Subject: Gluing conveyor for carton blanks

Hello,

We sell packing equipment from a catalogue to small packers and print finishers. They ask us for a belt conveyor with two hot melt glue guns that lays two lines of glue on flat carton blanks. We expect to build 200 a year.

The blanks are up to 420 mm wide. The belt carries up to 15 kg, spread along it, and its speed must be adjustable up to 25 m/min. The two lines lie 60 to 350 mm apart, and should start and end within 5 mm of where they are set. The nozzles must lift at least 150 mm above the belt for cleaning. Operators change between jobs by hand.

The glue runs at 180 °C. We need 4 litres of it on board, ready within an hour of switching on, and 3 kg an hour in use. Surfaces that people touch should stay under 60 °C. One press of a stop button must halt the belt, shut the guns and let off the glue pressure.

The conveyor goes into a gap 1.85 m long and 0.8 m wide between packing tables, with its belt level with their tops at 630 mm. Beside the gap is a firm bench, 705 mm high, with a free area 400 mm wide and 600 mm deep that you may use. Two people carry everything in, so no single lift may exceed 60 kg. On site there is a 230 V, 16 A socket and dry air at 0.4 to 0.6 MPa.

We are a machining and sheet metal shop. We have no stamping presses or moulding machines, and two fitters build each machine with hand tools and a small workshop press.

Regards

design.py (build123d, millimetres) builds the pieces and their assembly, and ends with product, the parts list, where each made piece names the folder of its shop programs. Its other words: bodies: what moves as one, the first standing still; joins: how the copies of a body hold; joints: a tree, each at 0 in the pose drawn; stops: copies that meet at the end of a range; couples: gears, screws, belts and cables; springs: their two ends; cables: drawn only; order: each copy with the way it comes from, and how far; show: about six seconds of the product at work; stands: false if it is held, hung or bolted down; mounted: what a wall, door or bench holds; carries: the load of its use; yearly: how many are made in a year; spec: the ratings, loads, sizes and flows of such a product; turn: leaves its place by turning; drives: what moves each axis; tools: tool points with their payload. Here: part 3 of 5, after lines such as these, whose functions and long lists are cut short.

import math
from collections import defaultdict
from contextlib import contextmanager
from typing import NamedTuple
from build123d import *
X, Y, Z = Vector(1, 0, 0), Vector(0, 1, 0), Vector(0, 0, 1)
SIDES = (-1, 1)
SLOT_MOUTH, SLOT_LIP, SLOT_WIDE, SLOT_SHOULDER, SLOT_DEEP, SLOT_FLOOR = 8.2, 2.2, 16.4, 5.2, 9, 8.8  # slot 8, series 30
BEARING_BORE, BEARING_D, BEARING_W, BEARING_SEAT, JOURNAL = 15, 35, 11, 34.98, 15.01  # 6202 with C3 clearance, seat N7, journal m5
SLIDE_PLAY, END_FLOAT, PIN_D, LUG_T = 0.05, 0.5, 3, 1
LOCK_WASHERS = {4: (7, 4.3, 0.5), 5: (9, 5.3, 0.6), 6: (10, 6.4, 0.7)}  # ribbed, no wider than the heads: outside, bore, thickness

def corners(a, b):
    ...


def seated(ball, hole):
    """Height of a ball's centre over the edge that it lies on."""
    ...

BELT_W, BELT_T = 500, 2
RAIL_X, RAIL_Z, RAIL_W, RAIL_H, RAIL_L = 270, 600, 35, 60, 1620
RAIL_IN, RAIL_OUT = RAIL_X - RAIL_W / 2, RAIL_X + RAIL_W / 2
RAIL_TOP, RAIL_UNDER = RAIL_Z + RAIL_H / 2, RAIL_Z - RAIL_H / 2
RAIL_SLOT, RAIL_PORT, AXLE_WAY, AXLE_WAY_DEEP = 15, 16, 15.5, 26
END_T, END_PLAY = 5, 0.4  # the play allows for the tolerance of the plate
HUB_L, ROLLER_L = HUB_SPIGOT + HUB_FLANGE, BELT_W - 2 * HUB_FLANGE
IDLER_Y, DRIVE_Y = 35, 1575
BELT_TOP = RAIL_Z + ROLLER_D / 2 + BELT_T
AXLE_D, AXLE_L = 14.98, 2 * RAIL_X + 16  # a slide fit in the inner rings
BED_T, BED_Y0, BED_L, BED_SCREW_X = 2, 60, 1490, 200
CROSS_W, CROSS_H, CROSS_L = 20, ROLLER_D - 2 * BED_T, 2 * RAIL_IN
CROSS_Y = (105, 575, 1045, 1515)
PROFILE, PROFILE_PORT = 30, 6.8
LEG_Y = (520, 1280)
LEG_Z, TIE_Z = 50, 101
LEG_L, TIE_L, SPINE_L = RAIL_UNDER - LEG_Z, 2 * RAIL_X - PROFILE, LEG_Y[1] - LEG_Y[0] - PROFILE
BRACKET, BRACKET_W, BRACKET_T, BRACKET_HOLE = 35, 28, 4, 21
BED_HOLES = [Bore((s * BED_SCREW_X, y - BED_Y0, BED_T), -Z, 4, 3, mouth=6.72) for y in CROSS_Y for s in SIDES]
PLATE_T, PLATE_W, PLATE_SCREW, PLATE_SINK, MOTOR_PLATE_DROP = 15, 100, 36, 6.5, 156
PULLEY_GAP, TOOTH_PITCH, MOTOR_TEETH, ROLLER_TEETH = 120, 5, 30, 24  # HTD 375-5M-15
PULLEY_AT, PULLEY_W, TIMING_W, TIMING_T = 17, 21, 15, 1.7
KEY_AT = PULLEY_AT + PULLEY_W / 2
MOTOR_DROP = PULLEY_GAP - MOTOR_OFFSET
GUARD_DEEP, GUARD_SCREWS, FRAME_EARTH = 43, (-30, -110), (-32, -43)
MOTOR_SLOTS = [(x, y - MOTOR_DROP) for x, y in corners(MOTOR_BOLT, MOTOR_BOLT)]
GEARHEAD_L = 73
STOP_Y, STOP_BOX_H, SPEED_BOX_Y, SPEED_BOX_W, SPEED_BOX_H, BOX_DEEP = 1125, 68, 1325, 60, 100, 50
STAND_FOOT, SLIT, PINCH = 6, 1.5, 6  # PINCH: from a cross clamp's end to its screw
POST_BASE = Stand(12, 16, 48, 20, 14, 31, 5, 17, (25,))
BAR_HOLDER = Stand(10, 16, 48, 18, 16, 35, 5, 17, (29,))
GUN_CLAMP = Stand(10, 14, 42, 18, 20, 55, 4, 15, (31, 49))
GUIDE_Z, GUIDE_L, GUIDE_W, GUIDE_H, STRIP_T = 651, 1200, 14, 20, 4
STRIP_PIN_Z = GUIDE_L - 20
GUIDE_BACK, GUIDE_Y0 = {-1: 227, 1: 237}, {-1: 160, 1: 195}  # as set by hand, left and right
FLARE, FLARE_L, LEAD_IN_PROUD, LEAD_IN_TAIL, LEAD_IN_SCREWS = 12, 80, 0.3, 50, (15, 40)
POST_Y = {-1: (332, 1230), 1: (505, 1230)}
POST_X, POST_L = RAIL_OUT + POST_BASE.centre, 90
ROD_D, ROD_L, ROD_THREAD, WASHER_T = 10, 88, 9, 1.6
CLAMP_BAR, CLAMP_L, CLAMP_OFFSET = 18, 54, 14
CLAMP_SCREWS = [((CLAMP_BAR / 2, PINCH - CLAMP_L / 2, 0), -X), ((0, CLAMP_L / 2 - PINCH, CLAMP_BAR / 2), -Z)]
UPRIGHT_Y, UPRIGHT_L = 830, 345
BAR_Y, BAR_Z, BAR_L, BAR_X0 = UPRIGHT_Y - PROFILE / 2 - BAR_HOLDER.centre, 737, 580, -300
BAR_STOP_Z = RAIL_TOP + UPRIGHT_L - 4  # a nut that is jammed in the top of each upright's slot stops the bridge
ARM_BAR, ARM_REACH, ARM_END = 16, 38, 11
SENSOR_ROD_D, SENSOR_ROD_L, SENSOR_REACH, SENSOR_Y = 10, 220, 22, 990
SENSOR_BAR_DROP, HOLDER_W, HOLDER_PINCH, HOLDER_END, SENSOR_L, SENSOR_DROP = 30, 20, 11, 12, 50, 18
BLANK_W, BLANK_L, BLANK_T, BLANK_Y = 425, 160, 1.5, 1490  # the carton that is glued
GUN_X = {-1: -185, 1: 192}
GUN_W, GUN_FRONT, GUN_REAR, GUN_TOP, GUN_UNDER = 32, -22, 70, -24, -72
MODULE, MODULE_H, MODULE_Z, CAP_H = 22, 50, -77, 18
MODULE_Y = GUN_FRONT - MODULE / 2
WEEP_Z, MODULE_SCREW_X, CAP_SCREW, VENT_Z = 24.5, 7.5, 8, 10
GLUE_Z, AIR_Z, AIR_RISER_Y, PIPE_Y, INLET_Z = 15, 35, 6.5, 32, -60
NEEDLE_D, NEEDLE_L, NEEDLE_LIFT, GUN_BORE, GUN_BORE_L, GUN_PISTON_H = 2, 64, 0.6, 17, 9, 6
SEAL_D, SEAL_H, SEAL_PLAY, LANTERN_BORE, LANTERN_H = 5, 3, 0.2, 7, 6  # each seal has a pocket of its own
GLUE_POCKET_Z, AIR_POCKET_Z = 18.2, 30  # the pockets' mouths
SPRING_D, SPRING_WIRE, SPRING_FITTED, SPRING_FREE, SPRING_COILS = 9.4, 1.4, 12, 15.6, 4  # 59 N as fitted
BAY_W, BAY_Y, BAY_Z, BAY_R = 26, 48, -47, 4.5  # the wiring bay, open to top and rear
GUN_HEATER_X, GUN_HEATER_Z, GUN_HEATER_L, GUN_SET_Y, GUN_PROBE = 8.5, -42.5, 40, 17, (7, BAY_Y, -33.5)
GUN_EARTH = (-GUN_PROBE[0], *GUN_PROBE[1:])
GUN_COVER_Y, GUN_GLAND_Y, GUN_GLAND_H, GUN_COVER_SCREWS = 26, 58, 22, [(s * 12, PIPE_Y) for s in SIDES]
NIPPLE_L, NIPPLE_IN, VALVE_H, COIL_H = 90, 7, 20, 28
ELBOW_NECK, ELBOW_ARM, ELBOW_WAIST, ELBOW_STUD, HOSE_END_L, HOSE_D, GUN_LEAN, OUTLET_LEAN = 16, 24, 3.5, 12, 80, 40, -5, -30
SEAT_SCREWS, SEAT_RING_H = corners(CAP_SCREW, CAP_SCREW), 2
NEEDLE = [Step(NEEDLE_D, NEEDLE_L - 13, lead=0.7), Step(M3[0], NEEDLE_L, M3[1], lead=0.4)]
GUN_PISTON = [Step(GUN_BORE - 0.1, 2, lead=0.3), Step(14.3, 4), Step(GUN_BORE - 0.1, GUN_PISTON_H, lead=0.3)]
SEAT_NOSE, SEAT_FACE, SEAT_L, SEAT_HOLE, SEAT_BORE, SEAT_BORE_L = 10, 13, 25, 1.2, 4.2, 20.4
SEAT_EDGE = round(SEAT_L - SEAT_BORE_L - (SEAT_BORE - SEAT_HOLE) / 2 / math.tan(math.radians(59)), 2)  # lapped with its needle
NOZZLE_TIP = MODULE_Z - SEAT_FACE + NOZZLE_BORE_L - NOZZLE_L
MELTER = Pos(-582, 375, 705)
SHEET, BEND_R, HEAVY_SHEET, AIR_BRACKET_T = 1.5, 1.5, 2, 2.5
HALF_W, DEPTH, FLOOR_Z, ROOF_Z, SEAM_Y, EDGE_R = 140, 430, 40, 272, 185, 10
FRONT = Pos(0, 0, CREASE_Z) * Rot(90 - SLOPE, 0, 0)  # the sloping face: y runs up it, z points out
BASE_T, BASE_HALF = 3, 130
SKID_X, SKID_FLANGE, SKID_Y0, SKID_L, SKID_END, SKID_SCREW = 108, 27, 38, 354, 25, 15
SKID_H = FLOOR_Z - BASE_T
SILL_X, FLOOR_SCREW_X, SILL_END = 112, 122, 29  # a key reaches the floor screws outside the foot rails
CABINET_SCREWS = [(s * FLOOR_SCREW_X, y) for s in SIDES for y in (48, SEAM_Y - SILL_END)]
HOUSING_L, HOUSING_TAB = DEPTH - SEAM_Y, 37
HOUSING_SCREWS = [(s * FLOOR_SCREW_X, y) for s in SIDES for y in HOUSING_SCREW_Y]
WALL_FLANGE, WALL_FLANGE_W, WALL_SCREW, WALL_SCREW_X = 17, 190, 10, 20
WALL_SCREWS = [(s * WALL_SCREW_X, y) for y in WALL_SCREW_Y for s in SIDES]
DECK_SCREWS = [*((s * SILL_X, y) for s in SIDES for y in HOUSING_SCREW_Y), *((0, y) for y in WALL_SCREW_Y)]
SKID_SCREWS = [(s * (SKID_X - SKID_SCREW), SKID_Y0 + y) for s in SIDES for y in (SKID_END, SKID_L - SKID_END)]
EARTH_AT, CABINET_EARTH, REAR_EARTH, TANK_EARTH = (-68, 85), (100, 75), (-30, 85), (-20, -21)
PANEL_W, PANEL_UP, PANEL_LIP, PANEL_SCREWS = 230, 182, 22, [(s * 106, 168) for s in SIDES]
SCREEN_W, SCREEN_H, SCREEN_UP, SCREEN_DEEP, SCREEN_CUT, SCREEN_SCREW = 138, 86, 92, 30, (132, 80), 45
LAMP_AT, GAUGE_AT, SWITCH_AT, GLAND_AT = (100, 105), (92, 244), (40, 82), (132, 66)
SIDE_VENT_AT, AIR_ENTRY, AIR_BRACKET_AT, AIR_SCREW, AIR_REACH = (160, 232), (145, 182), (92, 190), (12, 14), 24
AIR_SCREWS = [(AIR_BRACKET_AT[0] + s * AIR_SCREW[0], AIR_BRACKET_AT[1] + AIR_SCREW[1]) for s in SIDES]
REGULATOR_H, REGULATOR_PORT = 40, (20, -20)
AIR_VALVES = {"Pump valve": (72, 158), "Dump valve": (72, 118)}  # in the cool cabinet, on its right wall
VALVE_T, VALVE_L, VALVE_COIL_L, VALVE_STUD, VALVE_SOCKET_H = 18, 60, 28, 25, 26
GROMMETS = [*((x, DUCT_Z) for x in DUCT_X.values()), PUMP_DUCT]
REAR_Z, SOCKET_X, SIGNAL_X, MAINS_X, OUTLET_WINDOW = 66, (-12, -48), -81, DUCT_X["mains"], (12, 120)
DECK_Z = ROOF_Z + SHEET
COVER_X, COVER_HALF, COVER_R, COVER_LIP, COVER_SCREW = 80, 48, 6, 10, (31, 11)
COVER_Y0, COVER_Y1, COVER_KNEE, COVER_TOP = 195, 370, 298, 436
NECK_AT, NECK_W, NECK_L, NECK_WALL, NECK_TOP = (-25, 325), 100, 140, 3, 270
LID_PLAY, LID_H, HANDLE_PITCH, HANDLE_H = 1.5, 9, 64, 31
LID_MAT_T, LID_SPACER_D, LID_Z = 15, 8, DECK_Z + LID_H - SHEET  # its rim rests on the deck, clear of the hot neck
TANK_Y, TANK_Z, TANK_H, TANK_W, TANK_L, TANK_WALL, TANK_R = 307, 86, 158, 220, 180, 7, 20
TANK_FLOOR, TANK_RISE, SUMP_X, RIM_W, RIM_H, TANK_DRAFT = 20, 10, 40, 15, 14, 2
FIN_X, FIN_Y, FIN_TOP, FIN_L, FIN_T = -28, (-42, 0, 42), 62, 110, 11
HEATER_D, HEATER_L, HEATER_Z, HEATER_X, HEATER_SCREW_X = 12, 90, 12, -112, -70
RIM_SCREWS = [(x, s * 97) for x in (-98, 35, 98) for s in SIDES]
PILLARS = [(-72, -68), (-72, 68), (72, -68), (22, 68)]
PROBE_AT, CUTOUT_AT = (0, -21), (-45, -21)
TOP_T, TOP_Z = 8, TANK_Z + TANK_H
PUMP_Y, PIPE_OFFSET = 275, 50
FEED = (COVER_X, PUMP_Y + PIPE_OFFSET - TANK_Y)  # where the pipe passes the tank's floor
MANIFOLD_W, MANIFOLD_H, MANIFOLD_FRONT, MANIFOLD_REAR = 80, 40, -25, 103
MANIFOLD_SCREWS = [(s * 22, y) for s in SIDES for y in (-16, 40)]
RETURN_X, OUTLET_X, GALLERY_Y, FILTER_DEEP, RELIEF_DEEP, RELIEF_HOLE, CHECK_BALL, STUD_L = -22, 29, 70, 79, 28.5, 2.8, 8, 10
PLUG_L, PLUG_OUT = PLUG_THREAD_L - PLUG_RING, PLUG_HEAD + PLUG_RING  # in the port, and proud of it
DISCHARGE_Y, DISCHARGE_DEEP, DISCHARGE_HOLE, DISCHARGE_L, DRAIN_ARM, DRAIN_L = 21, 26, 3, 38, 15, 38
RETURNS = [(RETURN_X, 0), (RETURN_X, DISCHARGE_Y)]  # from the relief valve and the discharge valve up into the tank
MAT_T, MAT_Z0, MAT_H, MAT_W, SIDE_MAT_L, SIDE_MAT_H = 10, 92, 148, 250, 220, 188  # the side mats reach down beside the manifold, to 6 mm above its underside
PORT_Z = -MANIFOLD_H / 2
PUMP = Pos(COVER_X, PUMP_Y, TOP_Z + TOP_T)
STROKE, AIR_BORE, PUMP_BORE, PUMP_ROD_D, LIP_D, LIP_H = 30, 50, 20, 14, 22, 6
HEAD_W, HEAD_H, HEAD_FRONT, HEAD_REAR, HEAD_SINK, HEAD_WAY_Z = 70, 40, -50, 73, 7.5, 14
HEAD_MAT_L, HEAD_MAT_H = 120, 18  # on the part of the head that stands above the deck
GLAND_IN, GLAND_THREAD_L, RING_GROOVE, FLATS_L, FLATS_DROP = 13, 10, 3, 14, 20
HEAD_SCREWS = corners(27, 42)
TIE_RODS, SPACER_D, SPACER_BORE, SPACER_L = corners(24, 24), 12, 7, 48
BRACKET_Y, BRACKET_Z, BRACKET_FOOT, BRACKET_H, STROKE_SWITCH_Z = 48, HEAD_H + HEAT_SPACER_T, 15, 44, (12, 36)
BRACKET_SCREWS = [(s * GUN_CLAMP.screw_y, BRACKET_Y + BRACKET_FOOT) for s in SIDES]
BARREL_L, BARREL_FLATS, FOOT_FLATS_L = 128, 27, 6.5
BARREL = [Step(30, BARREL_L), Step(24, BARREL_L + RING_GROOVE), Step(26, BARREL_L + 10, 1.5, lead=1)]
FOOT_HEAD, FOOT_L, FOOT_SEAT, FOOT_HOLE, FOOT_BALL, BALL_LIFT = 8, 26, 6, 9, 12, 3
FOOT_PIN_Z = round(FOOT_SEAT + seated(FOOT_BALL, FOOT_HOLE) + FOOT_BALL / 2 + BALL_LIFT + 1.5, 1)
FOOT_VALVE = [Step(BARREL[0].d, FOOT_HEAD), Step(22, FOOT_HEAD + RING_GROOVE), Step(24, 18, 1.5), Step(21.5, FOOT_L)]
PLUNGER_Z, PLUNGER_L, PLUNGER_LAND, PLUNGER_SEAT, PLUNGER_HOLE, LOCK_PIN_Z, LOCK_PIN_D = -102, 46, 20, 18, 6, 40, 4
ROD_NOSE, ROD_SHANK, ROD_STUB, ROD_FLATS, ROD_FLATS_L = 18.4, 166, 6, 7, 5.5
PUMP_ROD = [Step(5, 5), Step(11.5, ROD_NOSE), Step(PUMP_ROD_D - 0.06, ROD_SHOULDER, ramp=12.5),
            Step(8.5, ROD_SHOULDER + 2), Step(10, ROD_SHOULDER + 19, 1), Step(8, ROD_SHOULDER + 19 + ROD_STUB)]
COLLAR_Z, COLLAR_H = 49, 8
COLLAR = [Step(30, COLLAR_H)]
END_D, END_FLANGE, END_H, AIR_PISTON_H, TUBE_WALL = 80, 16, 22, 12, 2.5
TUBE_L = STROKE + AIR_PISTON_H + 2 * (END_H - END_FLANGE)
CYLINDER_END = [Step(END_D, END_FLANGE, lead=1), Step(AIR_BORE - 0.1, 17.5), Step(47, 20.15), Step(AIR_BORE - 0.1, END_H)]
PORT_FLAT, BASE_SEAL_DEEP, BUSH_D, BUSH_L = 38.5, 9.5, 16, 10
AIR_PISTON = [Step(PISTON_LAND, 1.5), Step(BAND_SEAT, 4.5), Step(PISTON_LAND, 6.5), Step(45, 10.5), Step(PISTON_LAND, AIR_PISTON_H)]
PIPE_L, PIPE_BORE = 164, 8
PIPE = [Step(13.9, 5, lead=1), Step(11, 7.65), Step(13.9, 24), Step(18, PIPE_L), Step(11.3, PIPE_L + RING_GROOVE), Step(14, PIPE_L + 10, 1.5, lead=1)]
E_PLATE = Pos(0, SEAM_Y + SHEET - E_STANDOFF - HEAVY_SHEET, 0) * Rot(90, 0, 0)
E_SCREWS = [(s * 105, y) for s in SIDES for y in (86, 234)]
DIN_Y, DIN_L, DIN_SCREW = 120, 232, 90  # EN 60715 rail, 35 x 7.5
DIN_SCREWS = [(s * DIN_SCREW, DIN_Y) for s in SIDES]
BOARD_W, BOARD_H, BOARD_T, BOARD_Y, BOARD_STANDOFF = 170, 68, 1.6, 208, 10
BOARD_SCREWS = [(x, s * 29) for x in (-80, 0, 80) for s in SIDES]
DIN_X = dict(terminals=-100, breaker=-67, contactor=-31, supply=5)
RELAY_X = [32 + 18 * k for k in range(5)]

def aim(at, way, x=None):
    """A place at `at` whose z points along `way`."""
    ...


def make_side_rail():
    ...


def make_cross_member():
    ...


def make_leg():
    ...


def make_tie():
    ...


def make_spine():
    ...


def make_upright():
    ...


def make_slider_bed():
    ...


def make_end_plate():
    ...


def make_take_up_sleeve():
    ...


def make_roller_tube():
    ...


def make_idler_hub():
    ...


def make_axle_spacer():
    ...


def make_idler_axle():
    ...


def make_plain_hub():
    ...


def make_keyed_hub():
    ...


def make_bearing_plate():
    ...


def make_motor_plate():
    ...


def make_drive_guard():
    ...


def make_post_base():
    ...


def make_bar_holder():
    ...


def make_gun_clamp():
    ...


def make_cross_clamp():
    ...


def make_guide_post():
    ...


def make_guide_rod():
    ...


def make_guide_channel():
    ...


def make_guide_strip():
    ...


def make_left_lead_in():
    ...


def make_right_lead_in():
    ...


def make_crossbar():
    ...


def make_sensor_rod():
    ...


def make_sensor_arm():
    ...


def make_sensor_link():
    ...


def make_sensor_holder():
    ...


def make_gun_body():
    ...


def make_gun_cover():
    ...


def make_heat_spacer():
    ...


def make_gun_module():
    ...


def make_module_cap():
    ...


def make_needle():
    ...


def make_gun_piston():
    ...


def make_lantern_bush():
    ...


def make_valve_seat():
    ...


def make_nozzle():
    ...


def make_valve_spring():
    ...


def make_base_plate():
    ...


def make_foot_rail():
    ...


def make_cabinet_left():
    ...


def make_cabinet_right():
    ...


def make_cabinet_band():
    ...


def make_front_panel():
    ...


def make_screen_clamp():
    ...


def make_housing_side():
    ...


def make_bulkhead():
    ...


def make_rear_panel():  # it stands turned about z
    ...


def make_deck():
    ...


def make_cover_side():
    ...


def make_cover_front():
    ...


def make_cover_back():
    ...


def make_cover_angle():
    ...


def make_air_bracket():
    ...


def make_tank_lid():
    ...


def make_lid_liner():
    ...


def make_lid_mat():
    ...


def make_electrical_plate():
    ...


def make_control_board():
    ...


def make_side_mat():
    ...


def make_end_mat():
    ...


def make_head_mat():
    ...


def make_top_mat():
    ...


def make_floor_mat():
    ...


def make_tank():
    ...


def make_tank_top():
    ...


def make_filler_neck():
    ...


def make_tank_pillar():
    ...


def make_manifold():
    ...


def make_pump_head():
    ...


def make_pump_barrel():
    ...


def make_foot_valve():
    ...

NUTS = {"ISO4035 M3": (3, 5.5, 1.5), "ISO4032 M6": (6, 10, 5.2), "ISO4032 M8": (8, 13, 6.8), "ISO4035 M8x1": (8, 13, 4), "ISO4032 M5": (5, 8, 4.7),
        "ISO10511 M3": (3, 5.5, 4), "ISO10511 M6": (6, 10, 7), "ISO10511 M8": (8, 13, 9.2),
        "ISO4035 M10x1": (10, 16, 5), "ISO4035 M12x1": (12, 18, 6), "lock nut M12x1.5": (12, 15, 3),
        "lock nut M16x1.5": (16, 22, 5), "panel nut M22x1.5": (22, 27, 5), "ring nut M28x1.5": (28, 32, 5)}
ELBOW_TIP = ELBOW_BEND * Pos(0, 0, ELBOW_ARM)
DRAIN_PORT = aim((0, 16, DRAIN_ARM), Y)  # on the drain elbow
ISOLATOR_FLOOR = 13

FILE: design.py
# ================================================================ placing, in the order of assembly
PLACES, BODIES, JOINS, ORDER = defaultdict(list), defaultdict(list), [], []
BENCH = [(Location(), "frame", ORDER)]  # frame, body and steps of the group that is being built
HAND = {-1: "left", 1: "right"}
FLIP = Rot(0, 180, 0)


def point(place, at=(0, 0, 0)):
    return [round(v, 3) for v in (place * Pos(*at)).position]


def heading(place, way=Z):
    return [round(v, 5) for v in ((place * Pos(*way)).position - place.position).normalized()]


def put(piece, place, way=None, travel=40, body=None, join=None, along_with=False, **how):
    """Places the next copy of a piece. It comes from `way`, or else from its own +z."""
    frame, home, steps = BENCH[-1]
    PLACES[piece].append(frame * place)
    copy = f"{piece}-{len(PLACES[piece])}"
    BODIES[body or home].append(copy)
    if join:
        JOINS.append([copy, *join])
    if along_with:
        steps[-1]["put"].append(copy)
    elif "in_place" in how or "path" in how or not steps:
        steps.append({"put": [copy], **how})
    else:
        steps.append({"put": [copy], "from": heading(frame, way) if way else heading(frame * place), "travel": travel, **how})
    return copy


@contextmanager
def group(name=None, place=Location(), way=Z, travel=60, body=None, **how):
    """What is put inside is built aside and then fitted as one; without a name it only shares a frame."""
    frame, home, steps = BENCH[-1]
    BENCH.append((frame * place, body or home, [] if name else steps))
    yield
    own = BENCH.pop()[2]
    if name:
        steps += [{"group": name, "steps": own}, {"put": [f"@{name}"], **(how or {"from": heading(frame, way), "travel": travel})}]


def slot_nut(d, at, out, along):
    """Dropped into the slot and turned a quarter."""
    place = aim(at, out, along.cross(out))
    whole = BENCH[-1][0] * place
    return put(f"Slot nut M{d}", place, travel=12, turn={"at": point(whole), "axis": heading(whole), "angle": 90})


def locked(screw, d, place, **how):
    """A screw that clamps too little metal to keep its preload, on a ribbed lock washer."""
    put(f"Lock washer M{d}", place, **how)
    put(screw, place * Pos(0, 0, LOCK_WASHERS[d][2]), **how)


def corner_bracket(at, a, b):
    """In the corner at `at`, between faces that run along a and along b."""
    at = Vector(at)
    for along, out in ((a, b), (b, a)):
        slot_nut(6, at + along * BRACKET_HOLE, out, along)
    copy = put("Corner bracket", aim(at, b, a.cross(b)), a + b, 15)
    for along, out in ((a, b), (b, a)):
        locked("Cap screw M6x12", 6, aim(at + along * BRACKET_HOLE + out * BRACKET_T, out))
    return copy


def bearing(place, housing, inner_body):
    put("Bearing outer ring", place, join=(housing, "press"))
    return put("Bearing inner ring", place, body=inner_body, along_with=True)


def clinch_nuts(sheet, way, places, d=4):
    for at in places:
        put(f"Clinch nut M{d}", aim(at, way), travel=5, join=(sheet, "press"))


def earth_lug(place):
    put("Earth lug", place)
    locked("Button screw M5x8", 5, place * Pos(0, 0, LUG_T))


def earth_stud(sheet, place, t=SHEET):
    put("Earth stud", place * Pos(0, 0, -t), -Plane(place).z_dir, 15, join=(sheet, "press"))
    put("Earth lug", place, travel=12)
    put("Nut M5", place * Pos(0, 0, LUG_T), travel=12)


def groove_middle(steps, k):
    return (steps[k - 1].to + steps[k].to) / 2


def place_rail(s):
    put("Side rail", aim((s * RAIL_X, END_T, RAIL_Z), Y, X * s), X * s, 100)


def screw_rail(s):
    for y in CROSS_Y:
        put("Button screw M8x50", aim((s * RAIL_OUT, y, RAIL_Z), X * s), travel=55)


def place_bed():
    place_rail(-1)
    for y in CROSS_Y:
        put("Cross member", aim((-RAIL_IN, y, RAIL_Z), X))
    screw_rail(-1)
    with group(place=Pos(0, BED_Y0, RAIL_Z + CROSS_H / 2)):
        for h in BED_HOLES:
            slot_nut(3, (*h.at[:2], 0), Z, X)
        put("Slider bed", Pos())
        for h in BED_HOLES:
            put("Countersunk screw M3x10", Pos(*h.at))
    with group("drive roller", Pos(0, DRIVE_Y, RAIL_Z), X, 80, "drive roller"):
        shell = put("Roller tube", aim((-ROLLER_L / 2, 0, 0), X))
        for s, hub in zip(SIDES, ("Plain hub", "Keyed hub")):
            put(hub, aim((s * (BELT_W / 2 - HUB_L), 0, 0), X * s), join=(shell, "press"))
    with group("idler", Pos(0, IDLER_Y, RAIL_Z), X, 60, "idler roller"):
        shell = put("Roller tube", aim((-ROLLER_L / 2, 0, 0), X))
        for s in SIDES:
            hub = put("Idler hub", aim((s * (BELT_W / 2 - HUB_L), 0, 0), X * s), join=(shell, "press"))
            bearing(aim((s * (BELT_W / 2 - BEARING_W), 0, 0), X * s), hub, "idler axle")
        put("Idler axle", aim((-AXLE_L / 2, 0, 0), X), travel=AXLE_L, body="idler axle")
        for s in SIDES:
            put("Axle spacer", aim((s * BELT_W / 2, 0, 0), X * s), body="idler axle")
    place_rail(1)
    screw_rail(1)
    for s in SIDES:
        near, far = aim((s * RAIL_X, END_T, RAIL_Z), -Y), aim((s * RAIL_X, END_T + RAIL_L, RAIL_Z), Y)
        with group(f"{HAND[s]} tensioner", near, -Y, 70, f"{HAND[s]} take-up screw"):
            put("Take-up screw", Pos(0, 0, END_T + NUTS["ISO4032 M8"][2]))
            put("Nut M8", Pos(0, 0, END_T), -Z, 75)
            put("Take-up sleeve", Pos(0, 0, -END_PLAY), -Z, 70)
            put("End plate", Pos(), -Z, 70, "frame")
            put("Lock nut M8", Pos(0, 0, -END_PLAY) * FLIP, travel=65)
        put("End plate", far)
        for plate in (near, far):
            for v in SIDES:
                put("Cap screw M5x16", plate * Pos(0, v * RAIL_PORT, END_T))
    put("Belt", Pos(0, (IDLER_Y + DRIVE_Y) / 2, RAIL_Z), in_place="threaded")  # closed by its lace pin, so it is changed with the frame whole


DRIVE_SIDE = aim((RAIL_OUT, DRIVE_Y, RAIL_Z), X)


def place_drive():
    for s, plate, hub in zip(SIDES, ("Bearing plate", "Motor plate"), ("Plain hub-1", "Keyed hub-1")):
        with group(place=aim((s * RAIL_OUT, DRIVE_Y, RAIL_Z), X * s)):
            for x, y in corners(PLATE_SCREW, RAIL_SLOT):
                slot_nut(6, (x, y, 0), Z, X)
            with group(plate.lower()):
                ring = bearing(Pos(0, 0, BEARING_W) * FLIP, put(plate, Pos()), "drive roller")
                JOINS.append([ring, hub, "press"])
            for x, y in corners(PLATE_SCREW, RAIL_SLOT):
                put("Cap screw M6x16", Pos(x, y, PLATE_T - PLATE_SINK))
    with group(place=DRIVE_SIDE):
        earth_lug(aim((*FRAME_EARTH, 0), -Z))
        put("Gearmotor", Pos(0, -MOTOR_DROP), -Z, 50)
        put("Gearmotor shaft", Pos(0, -PULLEY_GAP), body="motor shaft", along_with=True)
        for x, y in MOTOR_SLOTS:
            put("Washer M6", Pos(x, y, PLATE_T))
            put("Cap screw M6x100", Pos(x, y, PLATE_T + WASHER_T), travel=105)
            put("Lock nut M6", Pos(x, y, -GEARHEAD_L) * FLIP, travel=15)
        for pulley, teeth, y, body in (("Roller pulley", ROLLER_TEETH, 0, "drive roller"), ("Motor pulley", MOTOR_TEETH, -PULLEY_GAP, "motor shaft")):
            put("Key", Pos(0, y, KEY_AT), X, 8, body)
            put(pulley, Pos(0, y, PULLEY_AT), body=body)
            put("Set screw M5x6", aim((0, y + BEARING_BORE / 2 + 6, KEY_AT), Y), travel=20, body=body)
        put("Timing belt", Pos(0, 0, KEY_AT), in_place="wound")
        put("Drive guard", Pos(), travel=50)
        for s in SIDES:
            for y in GUARD_SCREWS:
                locked("Button screw M4x8", 4, aim((s * (PLATE_W / 2 + SHEET), y, PLATE_T / 2), X * s))


BOXES = {box: aim((-RAIL_OUT, y, RAIL_Z + s * RAIL_SLOT), -X, -Z)  # between bridge and infeed, on the melter's side; button and knob point up
         for box, y, s in (("Speed controller", SPEED_BOX_Y, -1), ("Stop box", STOP_Y, 1))}


def place_stand():
    half = PROFILE / 2
    with group("stand", way=-Z):
        put("Spine", aim((0, LEG_Y[0] + half, TIE_Z), Y))
        for y, inward in zip(LEG_Y, (Y, -Y)):
            put("Tie", aim((-TIE_L / 2, y, TIE_Z), X), -inward)
            for s in SIDES:
                corner_bracket(Vector(s * half, y, TIE_Z) + inward * half, X * s, inward)
                with group(f"{HAND[s]} leg at {y}", Pos(s * RAIL_X, y), X * s):
                    put("Levelling foot", Pos())
                    put("Foot pad", Pos(), along_with=True)
                    put("Nut M8", Pos(0, 0, LEG_Z - NUTS["ISO4032 M8"][2]))
                    put("Leg", Pos(0, 0, LEG_Z))
                corner_bracket((s * TIE_L / 2, y, TIE_Z + half), X * -s, Z)
        corner_bracket((-TIE_L / 2, LEG_Y[0], TIE_Z - half), X, -Z)
    for y in LEG_Y:
        for x, v in corners(RAIL_X, 1):
            corner_bracket((x, y + v * half, RAIL_UNDER), Y * v, -Z)
    for box, high in (("Speed controller", SPEED_BOX_H), ("Stop box", STOP_BOX_H)):
        with group(place=BOXES[box]):
            for s in SIDES:
                slot_nut(5, (0, s * (high / 2 + 10), 0), Z, Y)
            put(box, Pos())
            if box == "Stop box":
                put("Stop button", aim((-high / 2, 0, BOX_DEEP / 2), -X), along_with=True)
            for s in SIDES:
                put("Cap screw M5x12", Pos(0, s * (high / 2 + 10), 4))


def pinch_screw(s):
    for z in s.pinches:
        put("Clamp screw", aim((0, -s.column / 2, z), -Y), travel=20)


def place_guides():
    for s in SIDES:
        for y in POST_Y[s]:
            with group(place=aim((s * RAIL_OUT, y, RAIL_Z + RAIL_SLOT), X * s, Z * -s)):
                for v in SIDES:
                    slot_nut(5, (0, v * POST_BASE.screw_y, 0), Z, Y)
                base = put("Post base", Pos())
                for v in SIDES:
                    put("Cap screw M5x12", Pos(0, v * POST_BASE.screw_y, STAND_FOOT))
                put("Guide post", aim((s * POST_BASE.thick / 2, 0, POST_BASE.centre), X * -s), join=(base, "clamp"))
                pinch_screw(POST_BASE)
            with group(place=Pos(s * POST_X, y + s * CLAMP_OFFSET / 2, GUIDE_Z) * Rot(0, 0, 90 - 90 * s), body=f"{HAND[s]} clamps"):
                put("Cross clamp", Pos(), travel=60)
                for at, way in CLAMP_SCREWS:
                    put("Clamp screw", aim(at, -way), travel=20)
        with group(f"{HAND[s]} guide", Pos(s * GUIDE_BACK[s], 0, GUIDE_Z), X * -s, 40, f"{HAND[s]} guide"):
            lengthwise = aim((0, GUIDE_Y0[s], 0), Y, X * -s)
            channel = put("Guide channel", lengthwise)
            strip = put("Guide strip", lengthwise, travel=GUIDE_L + 10)
            JOINS.append([put("Strip pin", lengthwise * aim((SLOT_DEEP, 0, STRIP_PIN_Z), X), travel=12, join=(channel, "press")), strip, "press"])
            for y in POST_Y[s]:
                rod = aim((0, y + s * CLAMP_OFFSET, 0), X * s)
                slot_nut(6, rod.position, X * s, Y)
                put("Washer M6", rod)
                put("Guide rod", rod * Pos(0, 0, WASHER_T - ROD_THREAD))
            end = GUIDE_Y0[s] + GUIDE_L
            for y in LEAD_IN_SCREWS:
                slot_nut(5, (0, end - y, 0), X * s, Y)
            put(f"{HAND[s].title()} lead-in", Pos(0, end) * Rot(0, 90 + 90 * s, 0), X * s)
            for y in LEAD_IN_SCREWS:
                locked("Button screw M5x8", 5, aim((s * SHEET, end - y, 0), X * s))


GUN = {s: Pos(GUN_X[s], BAR_Y, BAR_Z) for s in SIDES}
GUN_INLET = aim((0, GUN_REAR, INLET_Z), Y) * Rot(0, 0, GUN_LEAN)
VALVE_Z = GUN_TOP + NIPPLE_L - 2 * NIPPLE_IN
TEE_Z = VALVE_Z + VALVE_H + COIL_H


def place_module(s):
    needle = f"{HAND[s]} needle"
    put("Gun module", Pos())
    put("Needle seal", Pos(0, 0, GLUE_POCKET_Z + SEAL_PLAY), -Z)
    put("Lantern bush", Pos(0, 0, SEAT_L - SEAT_FACE), -Z)
    put("Needle seal", Pos(0, 0, AIR_POCKET_Z - SEAL_PLAY - SEAL_H))
    put("Lantern bush", Pos(0, 0, AIR_POCKET_Z))
    put("Seal screw", Pos(0, 0, MODULE_H - GUN_BORE_L))
    put("Seat ring", Pos(0, 0, SEAT_RING_H / 2), -Z)
    put("Valve seat", Pos(0, 0, -SEAT_FACE), -Z)
    for x, y in SEAT_SCREWS:
        put("Cap screw M3x10", aim((x, y, SEAT_NOSE - SEAT_FACE), -Z))
    put("Nozzle", Pos(0, 0, NOZZLE_TIP - MODULE_Z), -Z)
    piston_z = MODULE_H - NEEDLE_LIFT - GUN_PISTON_H
    with group(needle, body=needle, travel=65):
        put("Needle", Pos(0, 0, SEAT_EDGE - SEAT_FACE + (NEEDLE_D - SEAT_HOLE) / 2 - NEEDLE[0].lead))
        put("Gun piston", Pos(0, 0, piston_z))
        put("Thin nut M3", Pos(0, 0, piston_z + GUN_PISTON_H))
        put("Gun piston ring", Pos(0, 0, piston_z + groove_middle(GUN_PISTON, 1)))
    put("Valve spring", Pos(0, 0, piston_z + GUN_PISTON_H))
    put("Module cap", Pos(0, 0, MODULE_H))
    for v in SIDES:
        put("Cap screw M3x25", Pos(v * CAP_SCREW, v * CAP_SCREW, MODULE_H + CAP_H))
    put("Vent fitting", aim((0, -MODULE / 2, MODULE_H + VENT_Z), -Y))


def hose_elbow(name, place):
    with group(name, place, Plane(place).z_dir, 40):
        put("Hose elbow", Pos())
        put("Boss ring", Pos(0, 0, -1.2), -Z)


def place_gun(s):
    put("Gun body", Pos())
    for v in SIDES:
        put("Gun heater", aim((v * GUN_HEATER_X, BAY_Y - GUN_HEATER_L, GUN_HEATER_Z), Y), travel=65)
        put("Set screw M4x6", Pos(v * GUN_HEATER_X, GUN_SET_Y, GUN_HEATER_Z + 3 + 6))
    put("Temperature probe", aim(GUN_PROBE, Y))
    earth_lug(aim(GUN_EARTH, Y))
    for z in (GLUE_Z, AIR_Z):
        put("Port ring", aim((0, GUN_FRONT + 0.8, MODULE_Z + z), -Y))
    with group(f"{HAND[s]} module", Pos(0, MODULE_Y, MODULE_Z), -Y):
        place_module(s)
    for v in SIDES:
        put("Cap screw M3x30", aim((v * MODULE_SCREW_X, GUN_FRONT - MODULE, MODULE_Z + WEEP_Z), -Y))
    put("Heat spacer", Pos(0, 0, GUN_TOP))
    with group(place=Pos(0, 0, -GUN_CLAMP.centre)):
        put("Gun clamp", Pos())
        for v in SIDES:
            put("Cap screw M4x16", Pos(0, v * GUN_CLAMP.screw_y, STAND_FOOT))
        pinch_screw(GUN_CLAMP)
    hose_elbow(f"{HAND[s]} inlet", GUN_INLET)
    with group(f"{HAND[s]} gun cover"):
        put("Gun cover", Pos())
        panel_device("Gun gland", Pos(0, GUN_GLAND_Y, GUN_TOP + SHEET), "Gun gland nut")
    for x, y in GUN_COVER_SCREWS:
        put("Button screw M3x6", Pos(x, y, GUN_TOP + SHEET))
    put("Air nipple", Pos(0, PIPE_Y, GUN_TOP - NIPPLE_IN))
    put("Gun valve", Pos(0, PIPE_Y, VALVE_Z))
    put("Valve coil", Pos(0, PIPE_Y, VALVE_Z + VALVE_H), along_with=True)
    put("Air tee" if s < 0 else "Air elbow", Pos(0, PIPE_Y, TEE_Z))


SENSOR_ROD_X, SENSOR_Z = RAIL_X - ARM_REACH, BAR_Z - BAR_HOLDER.screw_y
SENSOR_BAR_Z = SENSOR_Z - SENSOR_BAR_DROP
SENSOR = {s: aim((GUN_X[s] - HOLDER_W / 2, SENSOR_Y, SENSOR_BAR_Z), X) for s in SIDES}  # each in line with its gun
SENSOR_TIP = aim((SENSOR_REACH, -SENSOR_DROP, HOLDER_W / 2), Y)
BAR_STOPS = []


def place_bridge():
    face = UPRIGHT_Y - PROFILE / 2
    holder = {s: aim((s * RAIL_X, face, BAR_Z), -Y, -X) for s in SIDES}
    for s in SIDES:
        put("Upright", Pos(s * RAIL_X, UPRIGHT_Y, RAIL_TOP))
        for v in SIDES:
            corner_bracket((s * RAIL_X, UPRIGHT_Y + v * PROFILE / 2, RAIL_TOP), Y * v, Z)
    with group(body="bridge"):
        for s in SIDES:
            put("Slot block", holder[s], Z, 280)
        with group("crossbar", travel=300):
            bar = put("Crossbar", aim((BAR_X0, BAR_Y, BAR_Z), X))
            for s in SIDES:
                with group(f"{HAND[s]} gun", GUN[s], X * s, 140, f"{HAND[s]} gun"):
                    place_gun(s)
                put("Bar holder", holder[s], X * s, 50, join=(bar, "clamp"))
        for s in SIDES:
            with group(place=holder[s]):
                put("Cap screw M5x12", Pos(0, -BAR_HOLDER.screw_y, STAND_FOOT))
                pinch_screw(BAR_HOLDER)
            with group(place=aim((s * RAIL_X, face - STAND_FOOT, SENSOR_Z), -Y, X * -s)):
                put("Sensor arm", Pos())
                put("Cap screw M5x30", Pos(0, 0, ARM_BAR))
                put("Sensor rod", Pos(ARM_REACH, 0, ARM_BAR + 2 - SENSOR_ROD_L), travel=SENSOR_ROD_L)
                put("Set screw M5x6", aim((ARM_REACH + ARM_END, 0, ARM_BAR / 2), X), travel=8)
        with group("sensor bar", way=Y):
            put("Crossbar", aim((-BAR_L / 2, SENSOR_Y, SENSOR_BAR_Z), X))
            for s in SIDES:
                with group(f"{HAND[s]} sensor", SENSOR[s], X * s, 140, f"{HAND[s]} sensor"):
                    put("Sensor holder", Pos())
                    put("Clamp screw", aim((-HOLDER_PINCH, CLAMP_BAR / 2, HOLDER_W / 2), Y), travel=20)
                    put("Part sensor", SENSOR_TIP, travel=60)
                    put("Sensor nut", SENSOR_TIP * Pos(0, 0, SENSOR_DROP + CLAMP_BAR / 2))
                put("Sensor link", aim((s * SENSOR_ROD_X, SENSOR_Y - HOLDER_W / 2, SENSOR_Z), Y, -Z), X * s, 80)
                put("Set screw M5x6", aim((s * SENSOR_ROD_X, SENSOR_Y + (ROD_D - SLIDE_PLAY) / 2 + 6, SENSOR_BAR_Z), Y), travel=8)
        for s in SIDES:
            put("Set screw M5x6", Pos(s * SENSOR_ROD_X, SENSOR_Y, SENSOR_Z + ARM_END), travel=8)
    for s in SIDES:
        BAR_STOPS.append(slot_nut(5, (s * RAIL_X, face, BAR_STOP_Z), -Y, Z))
        put("Set screw M5x6", aim((s * RAIL_X, face + SLOT_DEEP - 6, BAR_STOP_Z), -Y), travel=12)


TANK = Pos(0, TANK_Y, TANK_Z)
MANIFOLD = TANK * Pos(*FEED)
OUTLET = {s: MANIFOLD * aim((s * OUTLET_X, MANIFOLD_REAR, PORT_Z), Y) * Rot(0, 0, OUTLET_LEAN) for s in SIDES}
RELIEF = MANIFOLD * aim((RELIEF_DEEP - MANIFOLD_W / 2, 0, PORT_Z), -X)  # on the seat, z toward the plug
DISCHARGE = MANIFOLD * aim((-MANIFOLD_W / 2, DISCHARGE_Y, PORT_Z), -X)
DRAIN = MANIFOLD * aim((-MANIFOLD_W / 2, GALLERY_Y, PORT_Z), -X, Z)
EARTH_POINTS = dict(base=aim((*EARTH_AT, FLOOR_Z), Z, Y), cabinet=aim((SHEET - HALF_W, *CABINET_EARTH), X, Y),  # x is the way the wire leaves
                    rear=aim((REAR_EARTH[0], DEPTH - SHEET, REAR_EARTH[1]), -Y, -X), tank=TANK * aim((*TANK_EARTH, 0), -Z, -Y))
FOOT_VALVE_Z, CYLINDER_Z = -BARREL_L - FOOT_HEAD, HEAD_H + SPACER_L
CAP_Z = CYLINDER_Z + 2 * END_FLANGE + TUBE_L


def place_tank():
    with group(place=TANK):
        put("Tank", Pos())
        for y in FIN_Y:
            put("Tank heater", aim((HEATER_X + HEATER_L, y, HEATER_Z), -X), travel=100)
            put("Set screw M4x6", aim((HEATER_SCREW_X, y, 0), -Z))
        put("Temperature probe", aim((*PROBE_AT, 0), -Z))
        put("Tank cut-out", aim((*CUTOUT_AT, 0), -Z))
    earth_lug(EARTH_POINTS["tank"])
    with group("manifold", way=-Z):
        put("Manifold", MANIFOLD)
        put("Check ball", RELIEF * Pos(0, 0, seated(CHECK_BALL, RELIEF_HOLE)), body="relief ball")
        put("Valve spring", RELIEF * Pos(0, 0, RELIEF_DEEP - PLUG_L - SPRING_FITTED))
        for s in SIDES:  # relief valve and its cross drilling
            put("Port plug", MANIFOLD * aim((s * MANIFOLD_W / 2, 0, PORT_Z), X * s))
        put("Drain elbow", DRAIN)
        put("Discharge valve", DISCHARGE)
        put("Hot air elbow", DISCHARGE * Pos(0, 0, DISCHARGE_L))
        put("Glue filter", MANIFOLD * aim((0, MANIFOLD_REAR, PORT_Z), Y), travel=90)
        put("Feed ring", MANIFOLD * Pos(0, 0, -0.8))
        for at in RETURNS:
            put("Port ring", MANIFOLD * Pos(*at, -0.8))
    for x, y in MANIFOLD_SCREWS:
        put("Cap screw M6x45", MANIFOLD * aim((x, y, PLATE_SINK - MANIFOLD_H), -Z), travel=60)
    put("Tank screen", Pos(COVER_X, PUMP_Y, TANK_Z + TANK_FLOOR), travel=150, join=("Tank-1", "rests"))
    with group("tank top"):
        top = put("Tank top", Pos(0, TANK_Y, TOP_Z))
        put("Filler neck", Pos(*NECK_AT, TOP_Z + TOP_T), join=(top, "weld"))  # TIG
    for x, y in RIM_SCREWS:
        put("Cap screw M5x16", Pos(x, TANK_Y + y, TOP_Z + TOP_T))
    put("Top mat", Pos(0, TANK_Y, TOP_Z + TOP_T), join=(top, "glue"))

def place_pump():
    head = put("Pump head", Pos())
    for s in SIDES:  # on the head, as on the cover they would catch the air cylinder
        put("Head mat", aim((s * HEAD_W / 2, (HEAD_FRONT + HEAD_REAR) / 2, HEAD_H - HEAD_MAT_H / 2), X * s), join=(head, "glue"))
    put("Port plug", aim((0, HEAD_REAR, HEAD_WAY_Z), Y))
    put("Rod seal", Pos(0, 0, HEAD_H - GLAND_IN - LIP_H))
    put("Rod gland", Pos(0, 0, HEAD_H - GLAND_IN))
    with group("barrel", Pos(0, 0, -BARREL_L), -Z):
        put("Pump barrel", Pos())
        put("Barrel ring", Pos(0, 0, groove_middle(BARREL, 1)))
    with group("plunger", Pos(0, 0, PLUNGER_Z), -Z, 270, "plunger"):
        plunger = put("Plunger", Pos())
        put("Check ball", Pos(0, 0, PLUNGER_SEAT + seated(CHECK_BALL, PLUNGER_HOLE)), body="plunger ball")
        put("Pump rod", Pos(0, 0, PLUNGER_L - ROD_NOSE))
        put("Lock pin", aim((0, -8, LOCK_PIN_Z), Y), join=(plunger, "press"))
    with group("foot valve", Pos(0, 0, FOOT_VALVE_Z), -Z):
        valve = put("Foot valve", Pos())
        put("Foot ball", Pos(0, 0, FOOT_SEAT + seated(FOOT_BALL, FOOT_HOLE)), body="foot ball")
        put("Ball stop pin", aim((-10, 0, FOOT_PIN_Z), X), join=(valve, "press"))
        put("Foot ring", Pos(0, 0, groove_middle(FOOT_VALVE, 1)))
    with group("transfer pipe", Pos(0, PIPE_OFFSET, -PIPE_L), -Z):
        put("Transfer pipe", Pos())
        put("Pipe ring", Pos(0, 0, groove_middle(PIPE, 4)))
        put("Pipe ring", Pos(0, 0, groove_middle(PIPE, 1)), -Z)
    put("Switch collar", Pos(0, 0, COLLAR_Z), travel=90, body="plunger")
    put("Set screw M4x6", aim((0, -PUMP_ROD[2].d / 2 - 6, COLLAR_Z + COLLAR_H / 2), -Y), body="plunger")
    put("Heat spacer", Pos(0, BRACKET_Y + BRACKET_FOOT, HEAD_H) * Rot(0, 0, 90))
    with group(place=Pos(0, BRACKET_Y, BRACKET_Z)):
        put("Valve bracket", Pos())
        for x, y in BRACKET_SCREWS:
            put("Cap screw M4x16", Pos(x, y - BRACKET_Y, HEAVY_SHEET))
        for z in STROKE_SWITCH_Z:
            put("Switch nut", aim((0, 0, z), -Y), travel=5)
            put("Stroke switch", aim((0, COLLAR[0].d / 2 + 1 - BRACKET_Y, z), Y), travel=50)
            put("Switch nut", aim((0, HEAVY_SHEET, z), Y))
    for x, y in TIE_RODS:
        put("Tie rod", Pos(x, y, CAP_Z + 6))
        put("Cylinder spacer", Pos(x, y, HEAD_H), travel=150)
    ends = Pos(0, 0, CYLINDER_Z), Pos(0, 0, CAP_Z) * FLIP
    with group("cylinder base", ends[0], travel=100):
        base = put("Cylinder base", Pos())
        put("Rod bush", Pos(), -Z, join=(base, "press"))
        put("Rod seal", Pos(0, 0, END_H - BASE_SEAL_DEEP), join=(base, "press"))
        put("Cylinder ring", Pos(0, 0, groove_middle(CYLINDER_END, 2)))
        put("Hot air elbow", aim((0, PORT_FLAT, END_FLANGE / 2), Y))
    with group("air piston", Pos(0, 0, CYLINDER_Z + END_H), travel=80, body="plunger"):
        put("Air piston", Pos())
        put("Air piston ring", Pos(0, 0, groove_middle(AIR_PISTON, 3)))
        put("Wear band", Pos(0, 0, AIR_PISTON[0].to), in_place="wound")
    put("Piston nut", Pos(0, 0, CYLINDER_Z + END_H + AIR_PISTON_H), body="plunger")
    put("Cylinder tube", Pos(0, 0, CYLINDER_Z + END_FLANGE), travel=90)
    with group("cylinder cap", ends[1]):
        put("Cylinder cap", Pos())
        put("Cylinder ring", Pos(0, 0, groove_middle(CYLINDER_END, 2)))
        put("Hot air elbow", aim((0, PORT_FLAT, END_FLANGE / 2), Y, -X))
    for x, y in TIE_RODS:
        put("Nut M6", Pos(x, y, CAP_Z))


BOARD = E_PLATE * Pos(0, BOARD_Y, BOARD_STANDOFF - HEAVY_SHEET)
DIN_FACE = E_PLATE * Pos(0, DIN_Y, 7.5)


def place_end_wall(piece, place):
    with group(place=place):
        wall = put(piece, Pos())
        clinch_nuts(wall, Z, [(s * WALL_SCREW_X, WALL_SCREW, FLOOR_Z + SHEET) for s in SIDES])
        clinch_nuts(wall, -Z, [(0, WALL_SCREW, ROOF_Z - SHEET)])
        if piece == "Bulkhead":
            for x, z in E_SCREWS:
                put("Plate standoff", aim((x, SHEET, z), -Y), Y, 20, join=(wall, "press"))
            for x, z in GROMMETS:
                put("Grommet", aim((x, 0, z), Y), -Y, 10)
        put("End mat", aim((0, SHEET, MAT_Z0 + MAT_H / 2), Y), join=(wall, "glue"))


def place_electrics():
    with group("electrical plate", E_PLATE, -Y):
        plate = put("Electrical plate", Pos())
        for x, y in BOARD_SCREWS:
            put("Board standoff", Pos(x, BOARD_Y + y, -HEAVY_SHEET), -Z, 15, join=(plate, "press"))
        clinch_nuts(plate, -Z, [(x, y, -HEAVY_SHEET) for x, y in DIN_SCREWS])
    for x, y in E_SCREWS:
        locked("Button screw M4x8", 4, E_PLATE * Pos(x, y))
    rail = put("DIN rail", E_PLATE * Pos(0, DIN_Y))
    for x, y in DIN_SCREWS:
        locked("Button screw M4x8", 4, E_PLATE * Pos(x, y, 1))
    modules = [*zip(("Terminal block", "Breaker", "Contactor", "Power supply"), DIN_X.values()), *(("Heater relay", x) for x in RELAY_X)]
    for piece, x in modules:
        put(piece, DIN_FACE * Pos(x, 0), join=(rail, "snap"))
    put("Control board", BOARD)
    for x, y in BOARD_SCREWS:
        put("Cap screw M3x6", BOARD * Pos(x, y, BOARD_T))


def panel_device(piece, place, nut="Panel nut", face=None):
    put(piece, place)
    if face:
        put(face[0], place * Pos(0, 0, face[1]), along_with=True)
    put(nut, place * Pos(0, 0, -SHEET) * FLIP)


def side_wall(s, half):
    return aim((s * half - SHEET * (s > 0), 0, 0), X)


def on_right_side(at):
    return aim((HALF_W, *at), X)


REGULATOR = Pos(HALF_W + AIR_REACH, *AIR_BRACKET_AT)
REGULATOR_PORTS = {s: REGULATOR * aim((0, s * REGULATOR_PORT[0], REGULATOR_PORT[1]), Y * s, Z) for s in SIDES}
AIR_VALVE = {piece: aim((HALF_W - SHEET, *at), -X) for piece, at in AIR_VALVES.items()}


def place_cabinet():
    band = put("Cabinet band", Pos())
    sides = [put(f"Cabinet {HAND[s]}", side_wall(s, HALF_W), X * s, join=(band, "weld")) for s in SIDES]  # TIG butt seams, ground flush
    clinch_nuts(band, Z, [(x, y, FLOOR_Z + SHEET) for x, y in CABINET_SCREWS])
    clinch_nuts(sides[1], -X, [(HALF_W - SHEET, y, z) for y, z in AIR_SCREWS])
    with group(place=FRONT):
        clinch_nuts(band, -Z, [(x, y, -SHEET) for x, y in PANEL_SCREWS])
    earth_stud(sides[0], EARTH_POINTS["cabinet"])
    for piece, place in AIR_VALVE.items():
        for s in SIDES:
            put("Valve stud", place * Pos(s * VALVE_STUD, 0, -SHEET), X, 30, join=(sides[1], "press"))
        put(piece, place, travel=30)
        for s in SIDES:
            put("Lock nut M3", place * Pos(s * VALVE_STUD, 0, VALVE_T), travel=12)
    panel_device("Panel gauge", on_right_side(GAUGE_AT), face=("Panel gauge dial", 4))
    panel_device("Status lamp", Pos(*LAMP_AT, ROOF_Z))
    panel_device("Isolator", on_right_side(SWITCH_AT), face=("Isolator knob", ISOLATOR_FLOOR))
    panel_device("Cable gland", on_right_side(GLAND_AT), "Gland nut")
    put("Grommet", on_right_side(AIR_ENTRY) * FLIP, X, 10)
    put("Air bracket", Pos(HALF_W, *AIR_BRACKET_AT), X)
    for at in AIR_SCREWS:
        locked("Button screw M4x8", 4, on_right_side(at) * Pos(0, 0, AIR_BRACKET_T))
    with group("air set", way=-Z, travel=42):
        put("Regulator", REGULATOR)
        gauge = REGULATOR * aim((18, 0, REGULATOR_PORT[1]), X)
        for piece, place in (("Regulator knob", REGULATOR * Pos(0, 0, 8)), ("Filter bowl", REGULATOR * Pos(0, 0, -REGULATOR_H)),
                             ("Regulator gauge", gauge), ("Regulator dial", gauge * Pos(0, 0, 24))):
            put(piece, place, along_with=True)
        for s in SIDES:
            put("Regulator elbow", REGULATOR_PORTS[s])
    put("Ring nut", REGULATOR * Pos(0, 0, AIR_BRACKET_T) * Rot(0, 0, 30))


def place_melter():
    def from_below(places):
        for x, y in places:
            locked("Button screw M4x8", 4, aim((x, y, SKID_H), -Z))

    base = put("Base plate", Pos(0, 0, SKID_H))
    clinch_nuts(base, Z, [(x, y, FLOOR_Z) for x, y in SKID_SCREWS], 5)
    earth_stud(base, EARTH_POINTS["base"], BASE_T)
    put("Floor mat", Pos(0, TANK_Y, FLOOR_Z), join=(base, "glue"))
    for x, y in PILLARS:
        put("Tank pillar", Pos(x, TANK_Y + y, FLOOR_Z))
    with group("tank"):
        place_tank()
    for x, y in PILLARS:
        put("Cap screw M6x60", aim((x, TANK_Y + y, SKID_H), -Z), travel=65)
    with group("bulkhead", way=-Y):
        place_end_wall("Bulkhead", Pos(0, SEAM_Y))
        place_electrics()
    with group("rear panel", way=Y):
        place_end_wall("Rear panel", Pos(0, DEPTH) * Rot(0, 0, 180))
        earth_stud("Rear panel-1", EARTH_POINTS["rear"])
        for x in SOCKET_X:
            panel_device("Panel socket", aim((x, DEPTH, REAR_Z), Y))
        panel_device("Signal socket", aim((SIGNAL_X, DEPTH, REAR_Z), Y), "Gland nut")
        panel_device("Cable gland", aim((MAINS_X, DEPTH, REAR_Z), Y), "Gland nut")
    from_below(WALL_SCREWS)
    put("Drain valve", DRAIN * DRAIN_PORT * Rot(0, 0, 90))
    for s in SIDES:
        with group(f"{HAND[s]} housing side", Pos(0, SEAM_Y + HOUSING_L / 2) * Rot(0, 0, 90 - 90 * s), X * s):
            side = put("Housing side", Pos())
            for way, x, z in ((Z, FLOOR_SCREW_X, FLOOR_Z + SHEET), (-Z, SILL_X, ROOF_Z - SHEET)):
                clinch_nuts(side, way, [(x, v * (HOUSING_L / 2 - SILL_END), z) for v in SIDES])
            put("Side mat", aim((HALF_W - SHEET, 0, MAT_Z0 + MAT_H - SIDE_MAT_H / 2), -X), join=(side, "glue"))
    from_below(HOUSING_SCREWS)
    angles = Pos(COVER_X, COVER_Y0 + SHEET, DECK_Z), Pos(COVER_X, COVER_Y1 - SHEET, DECK_Z) * Rot(0, 0, 180)
    with group("deck"):
        deck = put("Deck", Pos(0, 0, ROOF_Z))
        for place in angles:
            with group(place=place):
                angle = put("Cover angle", Pos(), join=(deck, "weld"))  # spot welds
                clinch_nuts(angle, Y, [(s * COVER_SCREW[0], SHEET, COVER_SCREW[1]) for s in SIDES])
    for x, y in DECK_SCREWS:
        locked("Button screw M4x8", 4, Pos(x, y, DECK_Z))
    with group("pump", PUMP, travel=200):
        place_pump()
    for x, y in HEAD_SCREWS:
        put("Cap screw M5x40", PUMP * Pos(x, y, HEAD_H - HEAD_SINK), travel=50)
    with group("cabinet", way=-Y, travel=200):
        place_cabinet()
    from_below(CABINET_SCREWS)
    with group(place=FRONT):
        with group("front panel"):
            put("Front panel", FRONT.inverse())
            put("Touch screen", Pos(0, SCREEN_UP, SHEET))
            put("Screen glass", Pos(0, SCREEN_UP, SHEET + 3), along_with=True)
            put("Screen clamp", Pos(0, SCREEN_UP), -Z)
            for s in SIDES:
                locked("Button screw M4x8", 4, aim((s * SCREEN_SCREW, SCREEN_UP, -SCREEN_DEEP - SHEET), -Z))
        for x, y in PANEL_SCREWS:
            locked("Panel screw", 4, Pos(x, y, SHEET))
    with group("pump cover", Pos(COVER_X, 0), travel=170):
        front = put("Cover front", Pos())
        back = put("Cover back", Pos(), Y, join=(front, "weld"))  # TIG butt seams, ground flush
        for s in SIDES:
            JOINS.append([put("Cover side", side_wall(s, COVER_HALF), X * s, join=(front, "weld")), back, "weld"])
    for place in angles:
        for s in SIDES:
            locked("Button screw M4x8", 4, place * aim((s * COVER_SCREW[0], -SHEET, COVER_SCREW[1]), -Y), travel=12)
    for s in SIDES:
        put("Foot rail", Pos(s * SKID_X, SKID_Y0 + SKID_L / 2) * Rot(0, 0, 90 - 90 * s), -Z)
    for x, y in SKID_SCREWS:
        put("Button screw M5x8", aim((x, y, SKID_H - BASE_T), -Z))
    with group("lid", Pos(*NECK_AT, LID_Z), body="lid"):
        put("Tank lid", Pos())
        put("Lid handle", Pos(0, 0, SHEET))
        for s in SIDES:
            put("Lid spacer", Pos(s * HANDLE_PITCH / 2, 0, -LID_MAT_T), -Z)
        put("Lid mat", Pos(0, 0, -LID_MAT_T), -Z)
        put("Lid liner", Pos(0, 0, -LID_MAT_T - SHEET), -Z)
        for s in SIDES:
            put("Button screw M4x25", aim((s * HANDLE_PITCH / 2, 0, -LID_MAT_T - SHEET), -Z))


UPPER_Y, LOWER_Y, AIR_INLET = Pos(-409, 440, 800) * Rot(0, -18, 0), Pos(-379, 440, 680), Pos(-393, 440, 607)
COUPLER = {-1: aim((-325, 1000, 886), Vector(0.3, 0, -1), Y), 1: aim((126, 1040, 864), Vector(0.5, -1, 0), Z)}  # each gun's cordset plugs into its hose


def place_lines():
    for s in SIDES:
        hose_elbow(f"{HAND[s]} outlet", MELTER * OUTLET[s])
        for elbow, body in ((MELTER * OUTLET[s], "frame"), (GUN[s] * GUN_INLET, f"{HAND[s]} gun")):
            put("Hose end", elbow * ELBOW_TIP, travel=15, body=body)
    for piece, ring, x in (*(("Cable plug", "Coupling ring", x) for x in SOCKET_X), ("Signal plug", "Small coupling ring", SIGNAL_X)):
        place = MELTER * aim((x, DEPTH, REAR_Z), Y)
        put(piece, place)
        put(ring, place, along_with=True)
    for s in SIDES:
        put("Gun connector", COUPLER[s])
    for piece, place in (("Y branch", UPPER_Y), ("Y branch", LOWER_Y), ("Air inlet", AIR_INLET)):
        put(piece, place, X)


place_bed()
place_drive()
place_stand()
place_guides()
place_bridge()
with group("melter", MELTER, -Y):
    place_melter()
place_lines()
put("Carton blank", Pos(5, BLANK_Y, BELT_TOP), body="blank")


def copies(piece, shape):
    return [place * shape for place in PLACES[piece]]


if __name__ == "__main__":
    assembly = Compound(children=[
        *copies("Side rail", make_side_rail()),  # Side rail
        *copies("Cross member", make_cross_member()),  # Cross member
        *copies("Leg", make_leg()),  # Leg
        *copies("Tie", make_tie()),  # Tie
        *copies("Spine", make_spine()),  # Spine
        *copies("Upright", make_upright()),  # Upright
        *copies("Slider bed", make_slider_bed()),  # Slider bed
        *copies("End plate", make_end_plate()),  # End plate
        *copies("Take-up sleeve", make_take_up_sleeve()),  # Take-up sleeve
        *copies("Roller tube", make_roller_tube()),  # Roller tube
        *copies("Idler hub", make_idler_hub()),  # Idler hub
        *copies("Axle spacer", make_axle_spacer()),  # Axle spacer
        *copies("Idler axle", make_idler_axle()),  # Idler axle
        *copies("Plain hub", make_plain_hub()),  # Plain hub
        *copies("Keyed hub", make_keyed_hub()),  # Keyed hub
        *copies("Bearing plate", make_bearing_plate()),  # Bearing plate
        *copies("Motor plate", make_motor_plate()),  # Motor plate
        *copies("Drive guard", make_drive_guard()),  # Drive guard
        *copies("Post base", make_post_base()),  # Post base
        *copies("Bar holder", make_bar_holder()),  # Bar holder
        *copies("Gun clamp", make_gun_clamp()),  # Gun clamp
        *copies("Cross clamp", make_cross_clamp()),  # Cross clamp
        *copies("Guide post", make_guide_post()),  # Guide post
        *copies("Guide rod", make_guide_rod()),  # Guide rod
        *copies("Guide channel", make_guide_channel()),  # Guide channel
        *copies("Guide strip", make_guide_strip()),  # Guide strip
        *copies("Left lead-in", make_left_lead_in()),  # Left lead-in
        *copies("Right lead-in", make_right_lead_in()),  # Right lead-in
        *copies("Crossbar", make_crossbar()),  # Crossbar
        *copies("Sensor rod", make_sensor_rod()),  # Sensor rod
        *copies("Sensor arm", make_sensor_arm()),  # Sensor arm
        *copies("Sensor link", make_sensor_link()),  # Sensor link
        *copies("Sensor holder", make_sensor_holder()),  # Sensor holder
        *copies("Gun body", make_gun_body()),  # Gun body
        *copies("Gun cover", make_gun_cover()),  # Gun cover
        *copies("Heat spacer", make_heat_spacer()),  # Heat spacer
        *copies("Gun module", make_gun_module()),  # Gun module
        *copies("Module cap", make_module_cap()),  # Module cap
        *copies("Needle", make_needle()),  # Needle
        *copies("Gun piston", make_gun_piston()),  # Gun piston
        *copies("Lantern bush", make_lantern_bush()),  # Lantern bush
        *copies("Valve seat", make_valve_seat()),  # Valve seat
        *copies("Nozzle", make_nozzle()),  # Nozzle
        *copies("Valve spring", make_valve_spring()),  # Valve spring
        *copies("Base plate", make_base_plate()),  # Base plate
        *copies("Foot rail", make_foot_rail()),  # Foot rail
        *copies("Cabinet left", make_cabinet_left()),  # Cabinet left
        *copies("Cabinet right", make_cabinet_right()),  # Cabinet right
        *copies("Cabinet band", make_cabinet_band()),  # Cabinet band
        *copies("Front panel", make_front_panel()),  # Front panel
        *copies("Screen clamp", make_screen_clamp()),  # Screen clamp
        *copies("Housing side", make_housing_side()),  # Housing side
        *copies("Bulkhead", make_bulkhead()),  # Bulkhead
        *copies("Rear panel", make_rear_panel()),  # Rear panel
        *copies("Deck", make_deck()),  # Deck
        *copies("Cover side", make_cover_side()),  # Cover side
        *copies("Cover front", make_cover_front()),  # Cover front
        *copies("Cover back", make_cover_back()),  # Cover back
        *copies("Cover angle", make_cover_angle()),  # Cover angle
        *copies("Air bracket", make_air_bracket()),  # Air bracket
        *copies("Tank lid", make_tank_lid()),  # Tank lid
        *copies("Lid liner", make_lid_liner()),  # Lid liner
        *copies("Lid mat", make_lid_mat()),  # Lid mat
        *copies("Electrical plate", make_electrical_plate()),  # Electrical plate
        *copies("Control board", make_control_board()),  # Control board
        *copies("Side mat", make_side_mat()),  # Side mat
        *copies("End mat", make_end_mat()),  # End mat
        *copies("Top mat", make_top_mat()),  # Top mat
        *copies("Floor mat", make_floor_mat()),  # Floor mat
        *copies("Head mat", make_head_mat()),  # Head mat
        *copies("Tank", make_tank()),  # Tank
        *copies("Tank top", make_tank_top()),  # Tank top
        *copies("Filler neck", make_filler_neck()),  # Filler neck
        *copies("Tank pillar", make_tank_pillar()),  # Tank pillar
        *copies("Manifold", make_manifold()),  # Manifold
        *copies("Pump head", make_pump_head()),  # Pump head
        *copies("Pump barrel", make_pump_barrel()),  # Pump barrel
        *copies("Foot valve", make_foot_valve()),  # Foot valve
